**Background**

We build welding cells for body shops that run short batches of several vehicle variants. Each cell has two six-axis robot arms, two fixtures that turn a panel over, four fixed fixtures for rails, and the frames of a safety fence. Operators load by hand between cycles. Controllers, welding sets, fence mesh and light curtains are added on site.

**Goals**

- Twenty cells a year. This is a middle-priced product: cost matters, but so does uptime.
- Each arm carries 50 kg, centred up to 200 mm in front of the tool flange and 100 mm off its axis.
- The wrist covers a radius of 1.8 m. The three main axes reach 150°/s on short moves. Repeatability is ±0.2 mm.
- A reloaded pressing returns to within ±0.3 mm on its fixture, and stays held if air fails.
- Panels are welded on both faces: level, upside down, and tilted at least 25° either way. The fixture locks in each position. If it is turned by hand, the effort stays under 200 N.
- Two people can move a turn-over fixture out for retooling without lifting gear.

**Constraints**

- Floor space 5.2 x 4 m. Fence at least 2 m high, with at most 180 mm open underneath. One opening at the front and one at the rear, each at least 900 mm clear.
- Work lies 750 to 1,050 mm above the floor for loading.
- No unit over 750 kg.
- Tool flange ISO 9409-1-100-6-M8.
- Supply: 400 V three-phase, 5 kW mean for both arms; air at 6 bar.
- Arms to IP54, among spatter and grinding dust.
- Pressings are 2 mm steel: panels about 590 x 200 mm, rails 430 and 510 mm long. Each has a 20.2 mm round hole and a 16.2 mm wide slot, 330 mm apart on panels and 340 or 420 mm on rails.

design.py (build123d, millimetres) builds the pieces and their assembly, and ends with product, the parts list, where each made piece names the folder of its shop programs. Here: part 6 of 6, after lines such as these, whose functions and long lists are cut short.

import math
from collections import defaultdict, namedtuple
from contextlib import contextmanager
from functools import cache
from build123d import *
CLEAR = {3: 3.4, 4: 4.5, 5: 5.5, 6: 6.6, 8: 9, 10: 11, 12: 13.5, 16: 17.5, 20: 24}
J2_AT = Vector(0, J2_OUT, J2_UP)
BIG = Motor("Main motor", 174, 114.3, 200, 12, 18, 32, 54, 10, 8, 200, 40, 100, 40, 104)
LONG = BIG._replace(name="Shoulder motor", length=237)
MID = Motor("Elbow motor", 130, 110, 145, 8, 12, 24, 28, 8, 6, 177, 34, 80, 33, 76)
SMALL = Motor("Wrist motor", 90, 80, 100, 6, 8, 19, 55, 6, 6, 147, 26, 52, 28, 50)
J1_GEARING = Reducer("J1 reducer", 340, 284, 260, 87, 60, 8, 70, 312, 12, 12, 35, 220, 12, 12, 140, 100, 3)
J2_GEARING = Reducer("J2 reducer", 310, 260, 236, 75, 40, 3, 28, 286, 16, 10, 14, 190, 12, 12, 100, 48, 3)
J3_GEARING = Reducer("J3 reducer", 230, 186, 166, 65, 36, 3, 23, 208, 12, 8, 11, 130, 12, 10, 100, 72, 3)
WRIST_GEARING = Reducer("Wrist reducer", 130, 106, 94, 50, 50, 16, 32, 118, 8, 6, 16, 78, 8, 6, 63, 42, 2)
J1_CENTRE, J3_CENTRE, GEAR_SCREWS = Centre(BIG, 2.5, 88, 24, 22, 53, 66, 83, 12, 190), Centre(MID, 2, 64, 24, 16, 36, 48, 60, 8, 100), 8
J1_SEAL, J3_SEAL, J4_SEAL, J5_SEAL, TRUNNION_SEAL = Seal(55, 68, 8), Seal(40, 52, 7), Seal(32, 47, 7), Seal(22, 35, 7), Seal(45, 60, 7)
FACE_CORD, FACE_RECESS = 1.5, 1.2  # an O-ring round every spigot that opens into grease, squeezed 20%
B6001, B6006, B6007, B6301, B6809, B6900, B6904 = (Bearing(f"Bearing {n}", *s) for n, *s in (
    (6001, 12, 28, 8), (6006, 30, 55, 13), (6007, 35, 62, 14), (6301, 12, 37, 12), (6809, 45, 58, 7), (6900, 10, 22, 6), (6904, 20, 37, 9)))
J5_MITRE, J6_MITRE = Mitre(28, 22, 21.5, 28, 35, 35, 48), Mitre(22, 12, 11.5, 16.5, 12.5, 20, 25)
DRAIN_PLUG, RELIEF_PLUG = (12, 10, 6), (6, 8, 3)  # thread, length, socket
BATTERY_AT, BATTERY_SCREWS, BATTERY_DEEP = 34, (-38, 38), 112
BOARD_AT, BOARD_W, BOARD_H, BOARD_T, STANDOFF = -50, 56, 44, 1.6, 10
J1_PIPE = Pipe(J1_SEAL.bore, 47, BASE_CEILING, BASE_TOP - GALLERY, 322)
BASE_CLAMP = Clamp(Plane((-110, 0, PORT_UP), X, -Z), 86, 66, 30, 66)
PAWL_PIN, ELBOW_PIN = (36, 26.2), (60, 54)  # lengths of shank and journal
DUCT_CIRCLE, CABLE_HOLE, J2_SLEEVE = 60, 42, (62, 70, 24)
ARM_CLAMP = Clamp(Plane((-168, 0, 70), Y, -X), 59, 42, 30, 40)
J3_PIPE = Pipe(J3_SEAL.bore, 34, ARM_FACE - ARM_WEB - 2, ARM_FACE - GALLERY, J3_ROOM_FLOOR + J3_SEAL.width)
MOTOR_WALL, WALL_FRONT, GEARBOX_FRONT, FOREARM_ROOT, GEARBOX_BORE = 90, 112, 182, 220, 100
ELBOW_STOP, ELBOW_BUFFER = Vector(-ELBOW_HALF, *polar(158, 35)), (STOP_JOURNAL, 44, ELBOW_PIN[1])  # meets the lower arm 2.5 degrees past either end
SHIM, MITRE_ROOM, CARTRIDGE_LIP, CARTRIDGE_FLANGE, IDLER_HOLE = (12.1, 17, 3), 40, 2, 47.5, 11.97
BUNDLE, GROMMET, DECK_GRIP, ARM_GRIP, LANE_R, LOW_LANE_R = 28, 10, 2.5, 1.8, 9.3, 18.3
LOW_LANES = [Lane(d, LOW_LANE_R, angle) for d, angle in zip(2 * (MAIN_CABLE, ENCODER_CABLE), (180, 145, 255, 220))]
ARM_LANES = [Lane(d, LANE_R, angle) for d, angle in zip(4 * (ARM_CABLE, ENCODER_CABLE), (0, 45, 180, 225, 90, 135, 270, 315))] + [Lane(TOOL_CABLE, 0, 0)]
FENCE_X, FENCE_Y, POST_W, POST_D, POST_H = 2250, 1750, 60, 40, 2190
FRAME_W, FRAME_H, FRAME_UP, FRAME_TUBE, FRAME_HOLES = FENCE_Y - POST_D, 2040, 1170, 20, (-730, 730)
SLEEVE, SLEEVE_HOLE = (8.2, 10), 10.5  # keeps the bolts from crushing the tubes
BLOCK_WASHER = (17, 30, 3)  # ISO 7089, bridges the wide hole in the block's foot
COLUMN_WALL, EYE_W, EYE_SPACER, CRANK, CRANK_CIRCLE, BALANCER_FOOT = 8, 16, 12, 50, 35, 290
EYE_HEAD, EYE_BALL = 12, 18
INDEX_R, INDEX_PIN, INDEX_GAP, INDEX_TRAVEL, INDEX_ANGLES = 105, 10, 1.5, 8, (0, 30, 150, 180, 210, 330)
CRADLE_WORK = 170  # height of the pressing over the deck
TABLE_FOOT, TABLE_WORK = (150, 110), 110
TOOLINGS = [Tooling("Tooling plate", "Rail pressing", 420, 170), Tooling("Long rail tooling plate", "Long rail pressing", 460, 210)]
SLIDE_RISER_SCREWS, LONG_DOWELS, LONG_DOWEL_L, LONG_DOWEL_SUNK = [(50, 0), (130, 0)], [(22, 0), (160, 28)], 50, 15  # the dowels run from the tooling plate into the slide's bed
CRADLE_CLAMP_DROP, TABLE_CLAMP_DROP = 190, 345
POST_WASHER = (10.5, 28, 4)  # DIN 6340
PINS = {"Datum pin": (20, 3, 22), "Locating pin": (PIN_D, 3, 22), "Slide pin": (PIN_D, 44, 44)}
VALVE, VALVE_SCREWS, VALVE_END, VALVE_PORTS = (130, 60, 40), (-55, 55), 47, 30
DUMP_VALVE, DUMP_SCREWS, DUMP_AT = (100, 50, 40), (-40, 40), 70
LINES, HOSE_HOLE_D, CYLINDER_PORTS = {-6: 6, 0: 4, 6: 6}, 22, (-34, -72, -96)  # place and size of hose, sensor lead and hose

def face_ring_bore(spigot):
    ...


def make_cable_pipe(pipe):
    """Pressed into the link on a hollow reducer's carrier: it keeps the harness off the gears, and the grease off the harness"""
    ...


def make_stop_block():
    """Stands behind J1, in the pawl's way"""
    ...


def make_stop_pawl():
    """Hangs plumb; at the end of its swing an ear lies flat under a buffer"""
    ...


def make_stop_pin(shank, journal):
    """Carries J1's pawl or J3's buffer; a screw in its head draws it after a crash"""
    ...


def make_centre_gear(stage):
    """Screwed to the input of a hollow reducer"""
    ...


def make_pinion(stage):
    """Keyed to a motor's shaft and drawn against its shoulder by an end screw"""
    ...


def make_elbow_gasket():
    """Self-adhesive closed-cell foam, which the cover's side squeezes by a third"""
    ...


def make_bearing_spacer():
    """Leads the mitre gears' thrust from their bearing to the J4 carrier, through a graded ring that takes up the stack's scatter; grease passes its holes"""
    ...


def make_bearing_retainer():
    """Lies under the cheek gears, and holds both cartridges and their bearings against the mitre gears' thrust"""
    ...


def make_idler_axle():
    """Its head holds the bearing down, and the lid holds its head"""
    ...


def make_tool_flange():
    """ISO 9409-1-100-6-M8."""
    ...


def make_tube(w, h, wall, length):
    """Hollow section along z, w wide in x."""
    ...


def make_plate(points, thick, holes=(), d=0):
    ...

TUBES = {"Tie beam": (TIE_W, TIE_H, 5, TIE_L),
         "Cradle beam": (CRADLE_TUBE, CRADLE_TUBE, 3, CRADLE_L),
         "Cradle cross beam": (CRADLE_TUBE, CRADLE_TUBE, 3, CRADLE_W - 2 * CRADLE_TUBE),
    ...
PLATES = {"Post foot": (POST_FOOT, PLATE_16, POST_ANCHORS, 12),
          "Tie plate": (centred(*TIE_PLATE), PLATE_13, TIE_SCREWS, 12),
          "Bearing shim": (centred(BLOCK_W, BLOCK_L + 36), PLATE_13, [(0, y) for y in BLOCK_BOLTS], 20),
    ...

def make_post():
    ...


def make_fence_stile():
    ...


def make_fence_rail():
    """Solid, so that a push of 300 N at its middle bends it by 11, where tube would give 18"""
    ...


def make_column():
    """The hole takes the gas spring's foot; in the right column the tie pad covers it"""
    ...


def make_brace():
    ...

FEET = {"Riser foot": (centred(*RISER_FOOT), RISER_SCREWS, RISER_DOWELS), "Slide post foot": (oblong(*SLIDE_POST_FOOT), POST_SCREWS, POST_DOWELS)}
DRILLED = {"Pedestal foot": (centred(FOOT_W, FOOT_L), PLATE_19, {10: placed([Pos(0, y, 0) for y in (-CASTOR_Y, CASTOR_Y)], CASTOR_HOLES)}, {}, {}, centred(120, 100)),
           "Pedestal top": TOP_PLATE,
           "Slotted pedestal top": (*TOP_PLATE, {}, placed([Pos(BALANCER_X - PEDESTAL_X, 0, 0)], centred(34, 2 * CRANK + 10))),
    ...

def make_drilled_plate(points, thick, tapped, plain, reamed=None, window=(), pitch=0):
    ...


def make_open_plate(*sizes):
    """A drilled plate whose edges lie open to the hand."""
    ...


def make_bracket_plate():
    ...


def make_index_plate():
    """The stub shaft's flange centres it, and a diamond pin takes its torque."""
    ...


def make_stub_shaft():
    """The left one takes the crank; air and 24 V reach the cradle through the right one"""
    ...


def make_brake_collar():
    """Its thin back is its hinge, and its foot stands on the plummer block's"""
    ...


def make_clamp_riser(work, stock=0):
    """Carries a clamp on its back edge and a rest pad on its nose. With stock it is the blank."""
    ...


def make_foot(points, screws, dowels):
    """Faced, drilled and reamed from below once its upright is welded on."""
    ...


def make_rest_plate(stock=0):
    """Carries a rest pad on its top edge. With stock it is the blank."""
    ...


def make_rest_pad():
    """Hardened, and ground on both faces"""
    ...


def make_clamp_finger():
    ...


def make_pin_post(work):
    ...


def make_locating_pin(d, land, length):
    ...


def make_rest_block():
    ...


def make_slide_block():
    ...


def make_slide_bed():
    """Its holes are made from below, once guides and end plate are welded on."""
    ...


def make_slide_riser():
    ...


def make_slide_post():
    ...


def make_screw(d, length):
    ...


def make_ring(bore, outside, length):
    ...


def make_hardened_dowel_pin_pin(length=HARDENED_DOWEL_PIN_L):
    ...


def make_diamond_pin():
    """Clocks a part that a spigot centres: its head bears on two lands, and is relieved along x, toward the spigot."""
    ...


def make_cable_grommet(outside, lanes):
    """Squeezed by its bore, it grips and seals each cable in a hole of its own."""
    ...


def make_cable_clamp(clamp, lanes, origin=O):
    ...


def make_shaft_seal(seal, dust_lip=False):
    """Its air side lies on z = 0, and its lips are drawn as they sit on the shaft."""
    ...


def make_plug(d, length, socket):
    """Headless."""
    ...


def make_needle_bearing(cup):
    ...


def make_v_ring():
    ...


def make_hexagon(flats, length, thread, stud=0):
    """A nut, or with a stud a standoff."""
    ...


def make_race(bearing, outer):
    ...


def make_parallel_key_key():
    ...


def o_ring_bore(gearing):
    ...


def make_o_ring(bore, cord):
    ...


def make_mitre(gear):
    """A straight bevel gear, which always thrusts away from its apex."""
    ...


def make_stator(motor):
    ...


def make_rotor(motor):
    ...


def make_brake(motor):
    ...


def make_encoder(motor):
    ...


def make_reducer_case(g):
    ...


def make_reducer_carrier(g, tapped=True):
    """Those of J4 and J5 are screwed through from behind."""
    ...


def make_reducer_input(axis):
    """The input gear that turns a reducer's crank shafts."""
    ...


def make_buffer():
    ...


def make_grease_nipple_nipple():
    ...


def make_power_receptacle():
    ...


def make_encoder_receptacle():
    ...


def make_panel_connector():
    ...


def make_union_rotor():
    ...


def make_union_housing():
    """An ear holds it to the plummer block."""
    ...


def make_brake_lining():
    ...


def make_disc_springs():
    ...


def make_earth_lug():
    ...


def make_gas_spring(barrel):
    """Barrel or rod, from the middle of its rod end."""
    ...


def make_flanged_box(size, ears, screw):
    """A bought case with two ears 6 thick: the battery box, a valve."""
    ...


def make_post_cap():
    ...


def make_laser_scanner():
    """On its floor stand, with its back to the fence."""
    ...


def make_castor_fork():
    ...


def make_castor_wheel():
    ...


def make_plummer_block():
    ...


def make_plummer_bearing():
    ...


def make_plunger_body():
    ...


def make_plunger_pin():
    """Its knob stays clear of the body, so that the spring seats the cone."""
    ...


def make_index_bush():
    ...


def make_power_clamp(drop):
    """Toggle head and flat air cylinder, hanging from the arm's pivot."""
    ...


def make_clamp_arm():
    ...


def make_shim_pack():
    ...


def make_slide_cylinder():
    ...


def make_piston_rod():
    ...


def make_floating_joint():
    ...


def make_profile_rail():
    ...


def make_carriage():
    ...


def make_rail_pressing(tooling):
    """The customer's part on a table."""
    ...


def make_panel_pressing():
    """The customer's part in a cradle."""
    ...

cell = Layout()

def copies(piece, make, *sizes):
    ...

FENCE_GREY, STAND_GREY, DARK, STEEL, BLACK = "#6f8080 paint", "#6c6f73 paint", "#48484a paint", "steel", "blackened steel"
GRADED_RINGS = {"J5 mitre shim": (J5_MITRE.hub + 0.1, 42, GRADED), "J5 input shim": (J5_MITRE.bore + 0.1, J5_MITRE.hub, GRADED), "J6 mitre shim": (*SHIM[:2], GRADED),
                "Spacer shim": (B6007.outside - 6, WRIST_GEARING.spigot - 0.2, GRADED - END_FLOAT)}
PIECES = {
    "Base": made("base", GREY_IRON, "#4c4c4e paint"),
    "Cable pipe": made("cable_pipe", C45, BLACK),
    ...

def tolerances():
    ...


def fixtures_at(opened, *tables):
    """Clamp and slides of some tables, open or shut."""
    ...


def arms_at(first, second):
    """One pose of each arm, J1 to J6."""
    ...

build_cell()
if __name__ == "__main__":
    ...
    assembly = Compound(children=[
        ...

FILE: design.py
        *copies("Idler axle", make_idler_axle),  # Idler axle
        *copies("Tool flange", make_tool_flange),  # Tool flange
        *copies("Bearing spacer", make_bearing_spacer),  # Bearing spacer
        *copies("Bearing retainer", make_bearing_retainer),  # Bearing retainer
        *copies("Stop block", make_stop_block),  # Stop block
        *copies("Stop pawl", make_stop_pawl),  # Stop pawl
        *copies("Pawl pin", make_stop_pin, *PAWL_PIN),  # Pawl pin
        *copies("Elbow stop pin", make_stop_pin, *ELBOW_PIN),  # Elbow stop pin
        *copies("Elbow gasket", make_elbow_gasket),  # Elbow gasket
        *copies("Fence rail", make_fence_rail),  # Fence rail
        *copies("Column", make_column),  # Column
        *copies("Post", make_post),  # Post
        *copies("Fence stile", make_fence_stile),  # Fence stile
        *copies("Brace", make_brace),  # Brace
        *copies("Tie beam", make_tube, *TUBES["Tie beam"]),  # Tie beam
        *copies("Cradle beam", make_tube, *TUBES["Cradle beam"]),  # Cradle beam
        *copies("Cradle cross beam", make_tube, *TUBES["Cradle cross beam"]),  # Cradle cross beam
        *copies("Cradle leg", make_tube, *TUBES["Cradle leg"]),  # Cradle leg
        *copies("Table leg", make_tube, *TUBES["Table leg"]),  # Table leg
        *copies("Table rail", make_tube, *TUBES["Table rail"]),  # Table rail
        *copies("Table cross rail", make_tube, *TUBES["Table cross rail"]),  # Table cross rail
        *copies("Bolster rail", make_tube, *TUBES["Bolster rail"]),  # Bolster rail
        *copies("Bolster cross rail", make_tube, *TUBES["Bolster cross rail"]),  # Bolster cross rail
        *copies("Post foot", make_plate, *PLATES["Post foot"]),  # Post foot
        *copies("Tie plate", make_plate, *PLATES["Tie plate"]),  # Tie plate
        *copies("Bearing shim", make_plate, *PLATES["Bearing shim"]),  # Bearing shim
        *copies("Bracket shelf", make_plate, *PLATES["Bracket shelf"]),  # Bracket shelf
        *copies("Bracket gusset", make_plate, *PLATES["Bracket gusset"]),  # Bracket gusset
        *copies("Cradle foot", make_plate, *PLATES["Cradle foot"]),  # Cradle foot
        *copies("Tooling pad", make_plate, *PLATES["Tooling pad"]),  # Tooling pad
        *copies("Rest plate", make_rest_plate),  # Rest plate
        *copies("Table foot", make_plate, *PLATES["Table foot"]),  # Table foot
        *copies("Bolster pad", make_plate, *PLATES["Bolster pad"]),  # Bolster pad
        *copies("Riser foot", make_foot, *FEET["Riser foot"]),  # Riser foot
        *copies("Slide bed", make_slide_bed),  # Slide bed
        *copies("Slide guide", make_plate, *PLATES["Slide guide"]),  # Slide guide
        *copies("Slide end plate", make_plate, *PLATES["Slide end plate"]),  # Slide end plate
        *copies("Pedestal foot", make_open_plate, *DRILLED["Pedestal foot"]),  # Pedestal foot
        *copies("Pedestal top", make_open_plate, *DRILLED["Pedestal top"]),  # Pedestal top
        *copies("Slotted pedestal top", make_open_plate, *DRILLED["Slotted pedestal top"]),  # Slotted pedestal top
        *copies("Balancer crank", make_drilled_plate, *DRILLED["Balancer crank"]),  # Balancer crank
        *copies("Tie pad", make_drilled_plate, *DRILLED["Tie pad"]),  # Tie pad
        *copies("Plunger bracket", make_drilled_plate, *DRILLED["Plunger bracket"]),  # Plunger bracket
        *copies("Cradle pad", make_drilled_plate, *DRILLED["Cradle pad"]),  # Cradle pad
        *copies("Cradle deck", make_open_plate, *DRILLED["Cradle deck"]),  # Cradle deck
        *copies("Tooling plate", make_open_plate, *DRILLED["Tooling plate"]),  # Tooling plate
        *copies("Long rail tooling plate", make_open_plate, *DRILLED["Long rail tooling plate"]),  # Long rail tooling plate
        *copies("Bracket plate", make_bracket_plate),  # Bracket plate
        *copies("Index plate", make_index_plate),  # Index plate
        *copies("Stub shaft", make_stub_shaft),  # Stub shaft
        *copies("Brake collar", make_brake_collar),  # Brake collar
        *copies("Cradle clamp riser", make_clamp_riser, CRADLE_WORK),  # Cradle clamp riser
        *copies("Cradle pin post", make_pin_post, CRADLE_WORK),  # Cradle pin post
        *copies("Table clamp riser", make_clamp_riser, TABLE_WORK),  # Table clamp riser
        *copies("Table pin post", make_pin_post, TABLE_WORK),  # Table pin post
        *copies("Clamp finger", make_clamp_finger),  # Clamp finger
        *copies("Datum pin", make_locating_pin, *PINS["Datum pin"]),  # Datum pin
        *copies("Locating pin", make_locating_pin, *PINS["Locating pin"]),  # Locating pin
        *copies("Slide pin", make_locating_pin, *PINS["Slide pin"]),  # Slide pin
        *copies("Rest block", make_rest_block),  # Rest block
        *copies("Slide block", make_slide_block),  # Slide block
        *copies("Slide post", make_slide_post),  # Slide post
        *copies("Slide riser", make_slide_riser),  # Slide riser
        *copies("Elbow cable pipe", make_cable_pipe, J3_PIPE),  # Elbow cable pipe
        *copies("J3 centre gear", make_centre_gear, J3_CENTRE),  # J3 centre gear
        *copies("J3 pinion", make_pinion, J3_CENTRE),  # J3 pinion
        *copies("Slide post foot", make_foot, *FEET["Slide post foot"]),  # Slide post foot
        *copies("Rest pad", make_rest_pad),  # Rest pad
        *copies("Riser shim", make_plate, *PLATES["Riser shim"]),  # Riser shim
        *copies("Post shim", make_plate, *PLATES["Post shim"]),  # Post shim
        *copies("Rest shim", make_plate, *PLATES["Rest shim"]),  # Rest shim
        *copies("Bearing packer", make_plate, *PLATES["Bearing packer"]),  # Bearing packer
        *copies("Top gusset", make_plate, *PLATES["Top gusset"]),  # Top gusset
        *copies("Main motor stator", make_stator, BIG),  # Main motor stator
        *copies("Main motor rotor", make_rotor, BIG),  # Main motor rotor
        *copies("Main motor brake", make_brake, BIG),  # Main motor brake
        *copies("Main motor encoder", make_encoder, BIG),  # Main motor encoder
        *copies("Shoulder motor stator", make_stator, LONG),  # Shoulder motor stator
        *copies("Shoulder motor rotor", make_rotor, LONG),  # Shoulder motor rotor
        *copies("Shoulder motor brake", make_brake, LONG),  # Shoulder motor brake
        *copies("Shoulder motor encoder", make_encoder, LONG),  # Shoulder motor encoder
        *copies("Elbow motor stator", make_stator, MID),  # Elbow motor stator
        *copies("Elbow motor rotor", make_rotor, MID),  # Elbow motor rotor
        *copies("Elbow motor brake", make_brake, MID),  # Elbow motor brake
        *copies("Elbow motor encoder", make_encoder, MID),  # Elbow motor encoder
        *copies("Wrist motor stator", make_stator, SMALL),  # Wrist motor stator
        *copies("Wrist motor rotor", make_rotor, SMALL),  # Wrist motor rotor
        *copies("Wrist motor brake", make_brake, SMALL),  # Wrist motor brake
        *copies("Wrist motor encoder", make_encoder, SMALL),  # Wrist motor encoder
        *copies("J1 reducer case", make_reducer_case, J1_GEARING),  # J1 reducer case
        *copies("J1 reducer carrier", make_reducer_carrier, J1_GEARING),  # J1 reducer carrier
        *copies("J1 reducer input", make_reducer_input, "J1"),  # J1 reducer input
        *copies("J1 reducer O-ring", make_o_ring, o_ring_bore(J1_GEARING), J1_GEARING.cord),  # J1 reducer O-ring
        *copies("J2 reducer case", make_reducer_case, J2_GEARING),  # J2 reducer case
        *copies("J2 reducer carrier", make_reducer_carrier, J2_GEARING),  # J2 reducer carrier
        *copies("J2 reducer input", make_reducer_input, "J2"),  # J2 reducer input
        *copies("J2 reducer O-ring", make_o_ring, o_ring_bore(J2_GEARING), J2_GEARING.cord),  # J2 reducer O-ring
        *copies("J3 reducer case", make_reducer_case, J3_GEARING),  # J3 reducer case
        *copies("J3 reducer carrier", make_reducer_carrier, J3_GEARING),  # J3 reducer carrier
        *copies("J3 reducer input", make_reducer_input, "J3"),  # J3 reducer input
        *copies("J3 reducer O-ring", make_o_ring, o_ring_bore(J3_GEARING), J3_GEARING.cord),  # J3 reducer O-ring
        *copies("Wrist reducer case", make_reducer_case, WRIST_GEARING),  # Wrist reducer case
        *copies("Wrist reducer carrier", make_reducer_carrier, WRIST_GEARING, False),  # Wrist reducer carrier
        *copies("J6 reducer carrier", make_reducer_carrier, WRIST_GEARING),  # J6 reducer carrier
        *copies("J4 reducer input", make_reducer_input, "J4"),  # J4 reducer input
        *copies("J5 reducer input", make_reducer_input, "J5"),  # J5 reducer input
        *copies("J6 reducer input", make_reducer_input, "J6"),  # J6 reducer input
        *copies("Wrist reducer O-ring", make_o_ring, o_ring_bore(WRIST_GEARING), WRIST_GEARING.cord),  # Wrist reducer O-ring
        *copies("Bearing 6904 inner ring", make_race, B6904, False),  # Bearing 6904 inner ring
        *copies("Bearing 6904 outer ring", make_race, B6904, True),  # Bearing 6904 outer ring
        *copies("Bearing 6006 inner ring", make_race, B6006, False),  # Bearing 6006 inner ring
        *copies("Bearing 6006 outer ring", make_race, B6006, True),  # Bearing 6006 outer ring
        *copies("Bearing 6007 inner ring", make_race, B6007, False),  # Bearing 6007 inner ring
        *copies("Bearing 6007 outer ring", make_race, B6007, True),  # Bearing 6007 outer ring
        *copies("Bearing 6301 inner ring", make_race, B6301, False),  # Bearing 6301 inner ring
        *copies("Bearing 6301 outer ring", make_race, B6301, True),  # Bearing 6301 outer ring
        *copies("Bearing 6809 inner ring", make_race, B6809, False),  # Bearing 6809 inner ring
        *copies("Bearing 6809 outer ring", make_race, B6809, True),  # Bearing 6809 outer ring
        *copies("Bearing 6001 inner ring", make_race, B6001, False),  # Bearing 6001 inner ring
        *copies("Bearing 6001 outer ring", make_race, B6001, True),  # Bearing 6001 outer ring
        *copies("Bearing 6900 inner ring", make_race, B6900, False),  # Bearing 6900 inner ring
        *copies("Bearing 6900 outer ring", make_race, B6900, True),  # Bearing 6900 outer ring
        *copies("J5 mitre gear", make_mitre, J5_MITRE),  # J5 mitre gear
        *copies("J6 mitre gear", make_mitre, J6_MITRE),  # J6 mitre gear
        *copies("Key", make_parallel_key_key),  # Key
        *copies("Dowel", make_hardened_dowel_pin_pin),  # Dowel
        *copies("Long dowel", make_hardened_dowel_pin_pin, LONG_DOWEL_L),  # Long dowel
        *copies("Diamond pin", make_diamond_pin),  # Diamond pin
        *copies("Needle bearing cup", make_needle_bearing, True),  # Needle bearing cup
        *copies("Needle bearing needles", make_needle_bearing, False),  # Needle bearing needles
        *copies("J5 mitre shim", make_ring, *GRADED_RINGS["J5 mitre shim"]),  # J5 mitre shim
        *copies("J5 input shim", make_ring, *GRADED_RINGS["J5 input shim"]),  # J5 input shim
        *copies("J6 mitre shim", make_ring, *GRADED_RINGS["J6 mitre shim"]),  # J6 mitre shim
        *copies("Spacer shim", make_ring, *GRADED_RINGS["Spacer shim"]),  # Spacer shim
        *copies("Shim ring", make_ring, *SHIM),  # Shim ring
        *copies("O-ring 64", make_o_ring, face_ring_bore(WRIST_GEARING.spigot), FACE_CORD),  # O-ring 64
        *copies("O-ring 81", make_o_ring, face_ring_bore(SMALL.pilot), FACE_CORD),  # O-ring 81
        *copies("O-ring 101", make_o_ring, face_ring_bore(GEARBOX_BORE), FACE_CORD),  # O-ring 101
        *copies("O-ring 111", make_o_ring, face_ring_bore(MID.pilot), FACE_CORD),  # O-ring 111
        *copies("O-ring 115", make_o_ring, face_ring_bore(BIG.pilot), FACE_CORD),  # O-ring 115
        *copies("O-ring 141", make_o_ring, face_ring_bore(J1_GEARING.spigot), FACE_CORD),  # O-ring 141
        *copies("J2 cable sleeve", make_ring, *J2_SLEEVE),  # J2 cable sleeve
        *copies("V-ring", make_v_ring),  # V-ring
        *copies("Earth lug", make_earth_lug),  # Earth lug
        *copies("Gas spring barrel", make_gas_spring, True),  # Gas spring barrel
        *copies("Gas spring rod", make_gas_spring, False),  # Gas spring rod
        *copies("Rod end inner ring", make_ring, 12.05, EYE_BALL - 0.05, EYE_W),  # Rod end inner ring
        *copies("Eye spacer", make_ring, 12.2, 22, EYE_SPACER),  # Eye spacer
        *copies("Nut M12", make_hexagon, 18, 10.8, 12),  # Nut M12
        *copies("Brake lining", make_brake_lining),  # Brake lining
        *copies("Disc springs", make_disc_springs),  # Disc springs
        *copies("Rotary union housing", make_union_housing),  # Rotary union housing
        *copies("Rotary union rotor", make_union_rotor),  # Rotary union rotor
        *copies("End washer M8", make_ring, CLEAR[8], 42, 4),  # End washer M8
        *copies("End washer M6", make_ring, CLEAR[6], 25, 3),  # End washer M6
        *copies("Wide end washer M6", make_ring, CLEAR[6], 30, 3),  # Wide end washer M6
        *copies("End washer M5", make_ring, CLEAR[5], 18, 2),  # End washer M5
        *copies("Washer M10", make_ring, *POST_WASHER),  # Washer M10
        *copies("Washer M16", make_ring, *BLOCK_WASHER),  # Washer M16
        *copies("Pipe seal", make_shaft_seal, J1_SEAL),  # Pipe seal
        *copies("Elbow pipe seal", make_shaft_seal, J3_SEAL),  # Elbow pipe seal
        *copies("J4 tube seal", make_shaft_seal, J4_SEAL),  # J4 tube seal
        *copies("J5 tube seal", make_shaft_seal, J5_SEAL),  # J5 tube seal
        *copies("Trunnion seal", make_shaft_seal, TRUNNION_SEAL, True),  # Trunnion seal
        *copies("Drain plug", make_plug, *DRAIN_PLUG),  # Drain plug
        *copies("Relief plug", make_plug, *RELIEF_PLUG),  # Relief plug
        *copies("Stop buffer", make_buffer),  # Stop buffer
        *copies("Elbow buffer", make_ring, *ELBOW_BUFFER),  # Elbow buffer
        *copies("Grease nipple", make_grease_nipple_nipple),  # Grease nipple
        *copies("Power receptacle", make_power_receptacle),  # Power receptacle
        *copies("Encoder receptacle", make_encoder_receptacle),  # Encoder receptacle
        *copies("Tool receptacle", make_panel_connector),  # Tool receptacle
        *copies("Base cable clamp", make_cable_clamp, BASE_CLAMP, LOW_LANES + ARM_LANES),  # Base cable clamp
        *copies("Arm cable clamp", make_cable_clamp, ARM_CLAMP, ARM_LANES, J2_AT),  # Arm cable clamp
        *copies("Deck grommet", make_cable_grommet, J1_PIPE.d + 3 + DECK_GRIP, LOW_LANES + ARM_LANES),  # Deck grommet
        *copies("Duct grommet", make_ring, BUNDLE, CABLE_HOLE, GROMMET),  # Duct grommet
        *copies("Arm grommet", make_cable_grommet, CABLE_HOLE + ARM_GRIP, ARM_LANES),  # Arm grommet
        *copies("Hose grommet", make_ring, HOSE_HOLE_D - 3, HOSE_HOLE_D, GROMMET),  # Hose grommet
        *copies("Battery box", make_flanged_box, (90, 58, BATTERY_DEEP), BATTERY_SCREWS, 4),  # Battery box
        *copies("Standoff", make_hexagon, 5.5, STANDOFF, 3, 6),  # Standoff
        *copies("Spacer sleeve 60", make_ring, *SLEEVE, POST_D + FRAME_TUBE),  # Spacer sleeve 60
        *copies("Spacer sleeve 80", make_ring, *SLEEVE, POST_D + 2 * FRAME_TUBE),  # Spacer sleeve 80
        *copies("Post cap", make_post_cap),  # Post cap
        *copies("Laser scanner", make_laser_scanner),  # Laser scanner
        *copies("Nut M8", make_hexagon, 13, 6.8, 8),  # Nut M8
        *copies("Castor fork", make_castor_fork),  # Castor fork
        *copies("Castor wheel", make_castor_wheel),  # Castor wheel
        *copies("Plummer block", make_plummer_block),  # Plummer block
        *copies("Plummer bearing", make_plummer_bearing),  # Plummer bearing
        *copies("Index plunger", make_plunger_body),  # Index plunger
        *copies("Index pin", make_plunger_pin),  # Index pin

        *copies("Index bush", make_index_bush),  # Index bush
        *copies("Cradle power clamp", make_power_clamp, CRADLE_CLAMP_DROP),  # Cradle power clamp
        *copies("Cradle clamp arm", make_clamp_arm),  # Cradle clamp arm
        *copies("Table power clamp", make_power_clamp, TABLE_CLAMP_DROP),  # Table power clamp
        *copies("Table clamp arm", make_clamp_arm),  # Table clamp arm
        *copies("Shim pack", make_shim_pack),  # Shim pack
        *copies("Slide cylinder", make_slide_cylinder),  # Slide cylinder
        *copies("Piston rod", make_piston_rod),  # Piston rod
        *copies("Floating joint", make_floating_joint),  # Floating joint
        *copies("Profile rail", make_profile_rail),  # Profile rail
        *copies("Rail carriage", make_carriage),  # Rail carriage
        *copies("Valve island", make_flanged_box, VALVE, VALVE_SCREWS, 6),  # Valve island
        *copies("Dump valve", make_flanged_box, DUMP_VALVE, DUMP_SCREWS, 6),  # Dump valve
        *copies("Long rail pressing", make_rail_pressing, TOOLINGS[1]),  # Long rail pressing
        *copies("Rail pressing", make_rail_pressing, TOOLINGS[0]),  # Rail pressing
        *copies("Panel pressing", make_panel_pressing),  # Panel pressing
        *copies("Screw M3x6 with thread lock", make_screw, 3, 6),  # Screw M3x6 with thread lock
        *copies("Screw M3x8", make_screw, 3, 8),  # Screw M3x8
        *copies("Screw M4x12", make_screw, 4, 12),  # Screw M4x12
        *copies("Screw M4x16", make_screw, 4, 16),  # Screw M4x16
        *copies("Screw M4x20", make_screw, 4, 20),  # Screw M4x20
        *copies("Screw M5x12 with thread lock", make_screw, 5, 12),  # Screw M5x12 with thread lock
        *copies("Screw M5x30", make_screw, 5, 30),  # Screw M5x30
        *copies("Screw M5x55", make_screw, 5, 55),  # Screw M5x55
        *copies("Screw M6x10", make_screw, 6, 10),  # Screw M6x10
        *copies("Screw M6x12", make_screw, 6, 12),  # Screw M6x12
        *copies("Screw M6x16", make_screw, 6, 16),  # Screw M6x16
        *copies("Screw M6x16 with thread lock", make_screw, 6, 16),  # Screw M6x16 with thread lock
        *copies("Screw M6x20", make_screw, 6, 20),  # Screw M6x20
        *copies("Screw M6x20 with thread lock", make_screw, 6, 20),  # Screw M6x20 with thread lock
        *copies("Screw M6x25", make_screw, 6, 25),  # Screw M6x25
        *copies("Screw M6x25 with thread lock", make_screw, 6, 25),  # Screw M6x25 with thread lock
        *copies("Screw M6x30 with thread lock", make_screw, 6, 30),  # Screw M6x30 with thread lock
        *copies("Screw M6x35 with thread lock", make_screw, 6, 35),  # Screw M6x35 with thread lock
        *copies("Screw M6x40 with thread lock", make_screw, 6, 40),  # Screw M6x40 with thread lock
        *copies("Screw M6x55 with thread lock", make_screw, 6, 55),  # Screw M6x55 with thread lock
        *copies("Screw M6x80 with thread lock", make_screw, 6, 80),  # Screw M6x80 with thread lock
        *copies("Screw M6x90", make_screw, 6, 90),  # Screw M6x90
        *copies("Screw M8x20 with thread lock", make_screw, 8, 20),  # Screw M8x20 with thread lock
        *copies("Screw M8x25", make_screw, 8, 25),  # Screw M8x25
        *copies("Screw M8x25 with thread lock", make_screw, 8, 25),  # Screw M8x25 with thread lock
        *copies("Screw M8x30 with thread lock", make_screw, 8, 30),  # Screw M8x30 with thread lock
        *copies("Screw M8x60", make_screw, 8, 60),  # Screw M8x60
        *copies("Screw M8x70", make_screw, 8, 70),  # Screw M8x70
        *copies("Screw M8x80", make_screw, 8, 80),  # Screw M8x80
        *copies("Screw M8x90", make_screw, 8, 90),  # Screw M8x90
        *copies("Screw M10x20", make_screw, 10, 20),  # Screw M10x20
        *copies("Screw M10x25", make_screw, 10, 25),  # Screw M10x25
        *copies("Screw M10x30", make_screw, 10, 30),  # Screw M10x30
        *copies("Screw M10x30 with thread lock", make_screw, 10, 30),  # Screw M10x30 with thread lock
        *copies("Screw M10x35 with thread lock", make_screw, 10, 35),  # Screw M10x35 with thread lock
        *copies("Screw M10x40 with thread lock", make_screw, 10, 40),  # Screw M10x40 with thread lock
        *copies("Screw M12x35", make_screw, 12, 35),  # Screw M12x35
        *copies("Screw M12x35 with thread lock", make_screw, 12, 35),  # Screw M12x35 with thread lock
        *copies("Screw M12x40 with thread lock", make_screw, 12, 40),  # Screw M12x40 with thread lock
        *copies("Screw M12x50 with thread lock", make_screw, 12, 50),  # Screw M12x50 with thread lock
        *copies("Screw M16x35 with thread lock", make_screw, 16, 35),  # Screw M16x35 with thread lock
        *copies("Screw M16x80", make_screw, 16, 80),  # Screw M16x80
    ])

    product = {
        "name": "Robot welding cell with two six-axis arms",
        "yearly": 20,
        "pieces": {**PIECES, **{name: {"bought": f"ISO4762 M{d}x{length}", "finish": BLACK} for name, (d, length) in cell.screw_sizes.items()}},
        "bodies": cell.bodies,
        # Plates, caps, lids, the elbow cover and the J5 cover are bedded on liquid sealant, which isn't drawn
        "joins": cell.joins,
        # The ranges are those of an arm alone; in the cell the controller's zones keep it off the fixtures, the fence and the other arm
        "joints": cell.joints,
        "loops": cell.loops,
        "couples": cell.couples,
        "followers": cell.followers,
        "drives": cell.drives,
        "tools": cell.tools,
        # Each arm's controller (3 x 400 V, 12 kVA) stands outside the fence and plugs into the two receptacles of its base.
        # Motor rail: 560 V link, one amplifier channel an axis. J1 and J2, 40 A peak: 9 mm cables, 4 x 2.5 mm2. J3, 20 A, and J4 to J6, 9 A: 7 mm cables, 4 x 1 mm2.
        # These are looms of thin-wall 600 V ETFE cores (2.6 and 1.7 across), screened and sleeved. Their crimped contacts pass every hole, and snap into the receptacles last.
        # Brake rail: 24 V, 5 A, from the controller's brake outputs, on a pair in each motor cable.
        # Encoder rail: 5 V, 2 A, with the serial line in each 4.5 mm cable; 6 V, 2 mA from the cells through the backup board keeps the counts.
        # Tool rail: 24 V, 1.5 A, and the controller's tool inputs and outputs, in a 6 mm cable to the receptacle on the elbow.
        # The stop buttons, light curtains and laser scanners belong to the controller's two-channel circuit, which drops the motor and brake rails
        # and both coils of each fixture's dump valve: that vents clamps and slides and cuts the island's valve supply, while shut toggles keep the pressing.
        # Earth: a wire from the power receptacle to its own screw in the base; the earth core of each motor cable bonds turret and elbow.
        # Fixtures: the plant's 6 bar and the controller's lead (24 V, 2 A, both stop channels, fieldbus) plug into a table's dump valve, and into a cradle's rotary union.
        # The fieldbus works the valves, and reports each clamp and slide, a cradle's angle and its seated index pin before an arm may start.
        # Two hoses run from the island to each clamp and cylinder, and a 4 mm lead from each one's sensor. Hoses are listed as cables
        "cables": cell.cables,
        "order": cell.order,
        # A cradle is indexed by hand between cycles: both arms are parked away from it and stopped by the light curtain, and start again only when its pin is seated.
        "show": [{"move": arms_at((12, -22, -8, 25, -25, 60), (-12, -22, -8, -25, -25, -60)), "seconds": 0.8},
                 {"move": {**arms_at((21, -19, -22, 10, -32, 120), (-22, -19, -22, -10, -32, -120)), **fixtures_at(True, 1, 2, 3, 4)}, "seconds": 0.9},
                 {"move": {**arms_at((10, -14, -17, -25, -36, 30), (-12, -14, -17, 25, -36, -30)), **fixtures_at(False, 1, 2, 3, 4)}, "seconds": 0.9},
                 {"move": arms_at((-36, 20, -1, 30, -20, -240), (36, 20, -1, -30, -20, 240)), "seconds": 1.2},
                 {"move": arms_at((-90, -20, 12, 0, 70, -90), (90, -20, 12, 0, 70, 90)), "seconds": 1},
                 {"move": {"rear index": INDEX_TRAVEL}, "seconds": 0.3},
                 {"move": {"rear trunnion": 180}, "seconds": 3},
                 {"move": {"rear index": 0}, "seconds": 0.3},
                 {"move": arms_at((12, -22, -8, 25, -25, 60), (-12, -22, -8, -25, -25, -60)), "seconds": 1.2}],
        "tolerances": tolerances(),
        "stands": False,
        # Arms, posts, tables and laser scanners are anchored. The trunnions stand free on their locked castors, and would tip at 16 degrees.
        "mounted": [f"{piece}-{n + 1}" for piece in ("Base", "Post foot", "Table foot", "Laser scanner") for n in range(len(cell.places[piece]))],
        # Two arms of 560 kg; trunnions, tables and fence are an estimate. Volts, mean watts and IP are the arms'.
        "spec": {"grams": 2440000, "volts": 400, "watts": 5000, "ip": 54},
    }
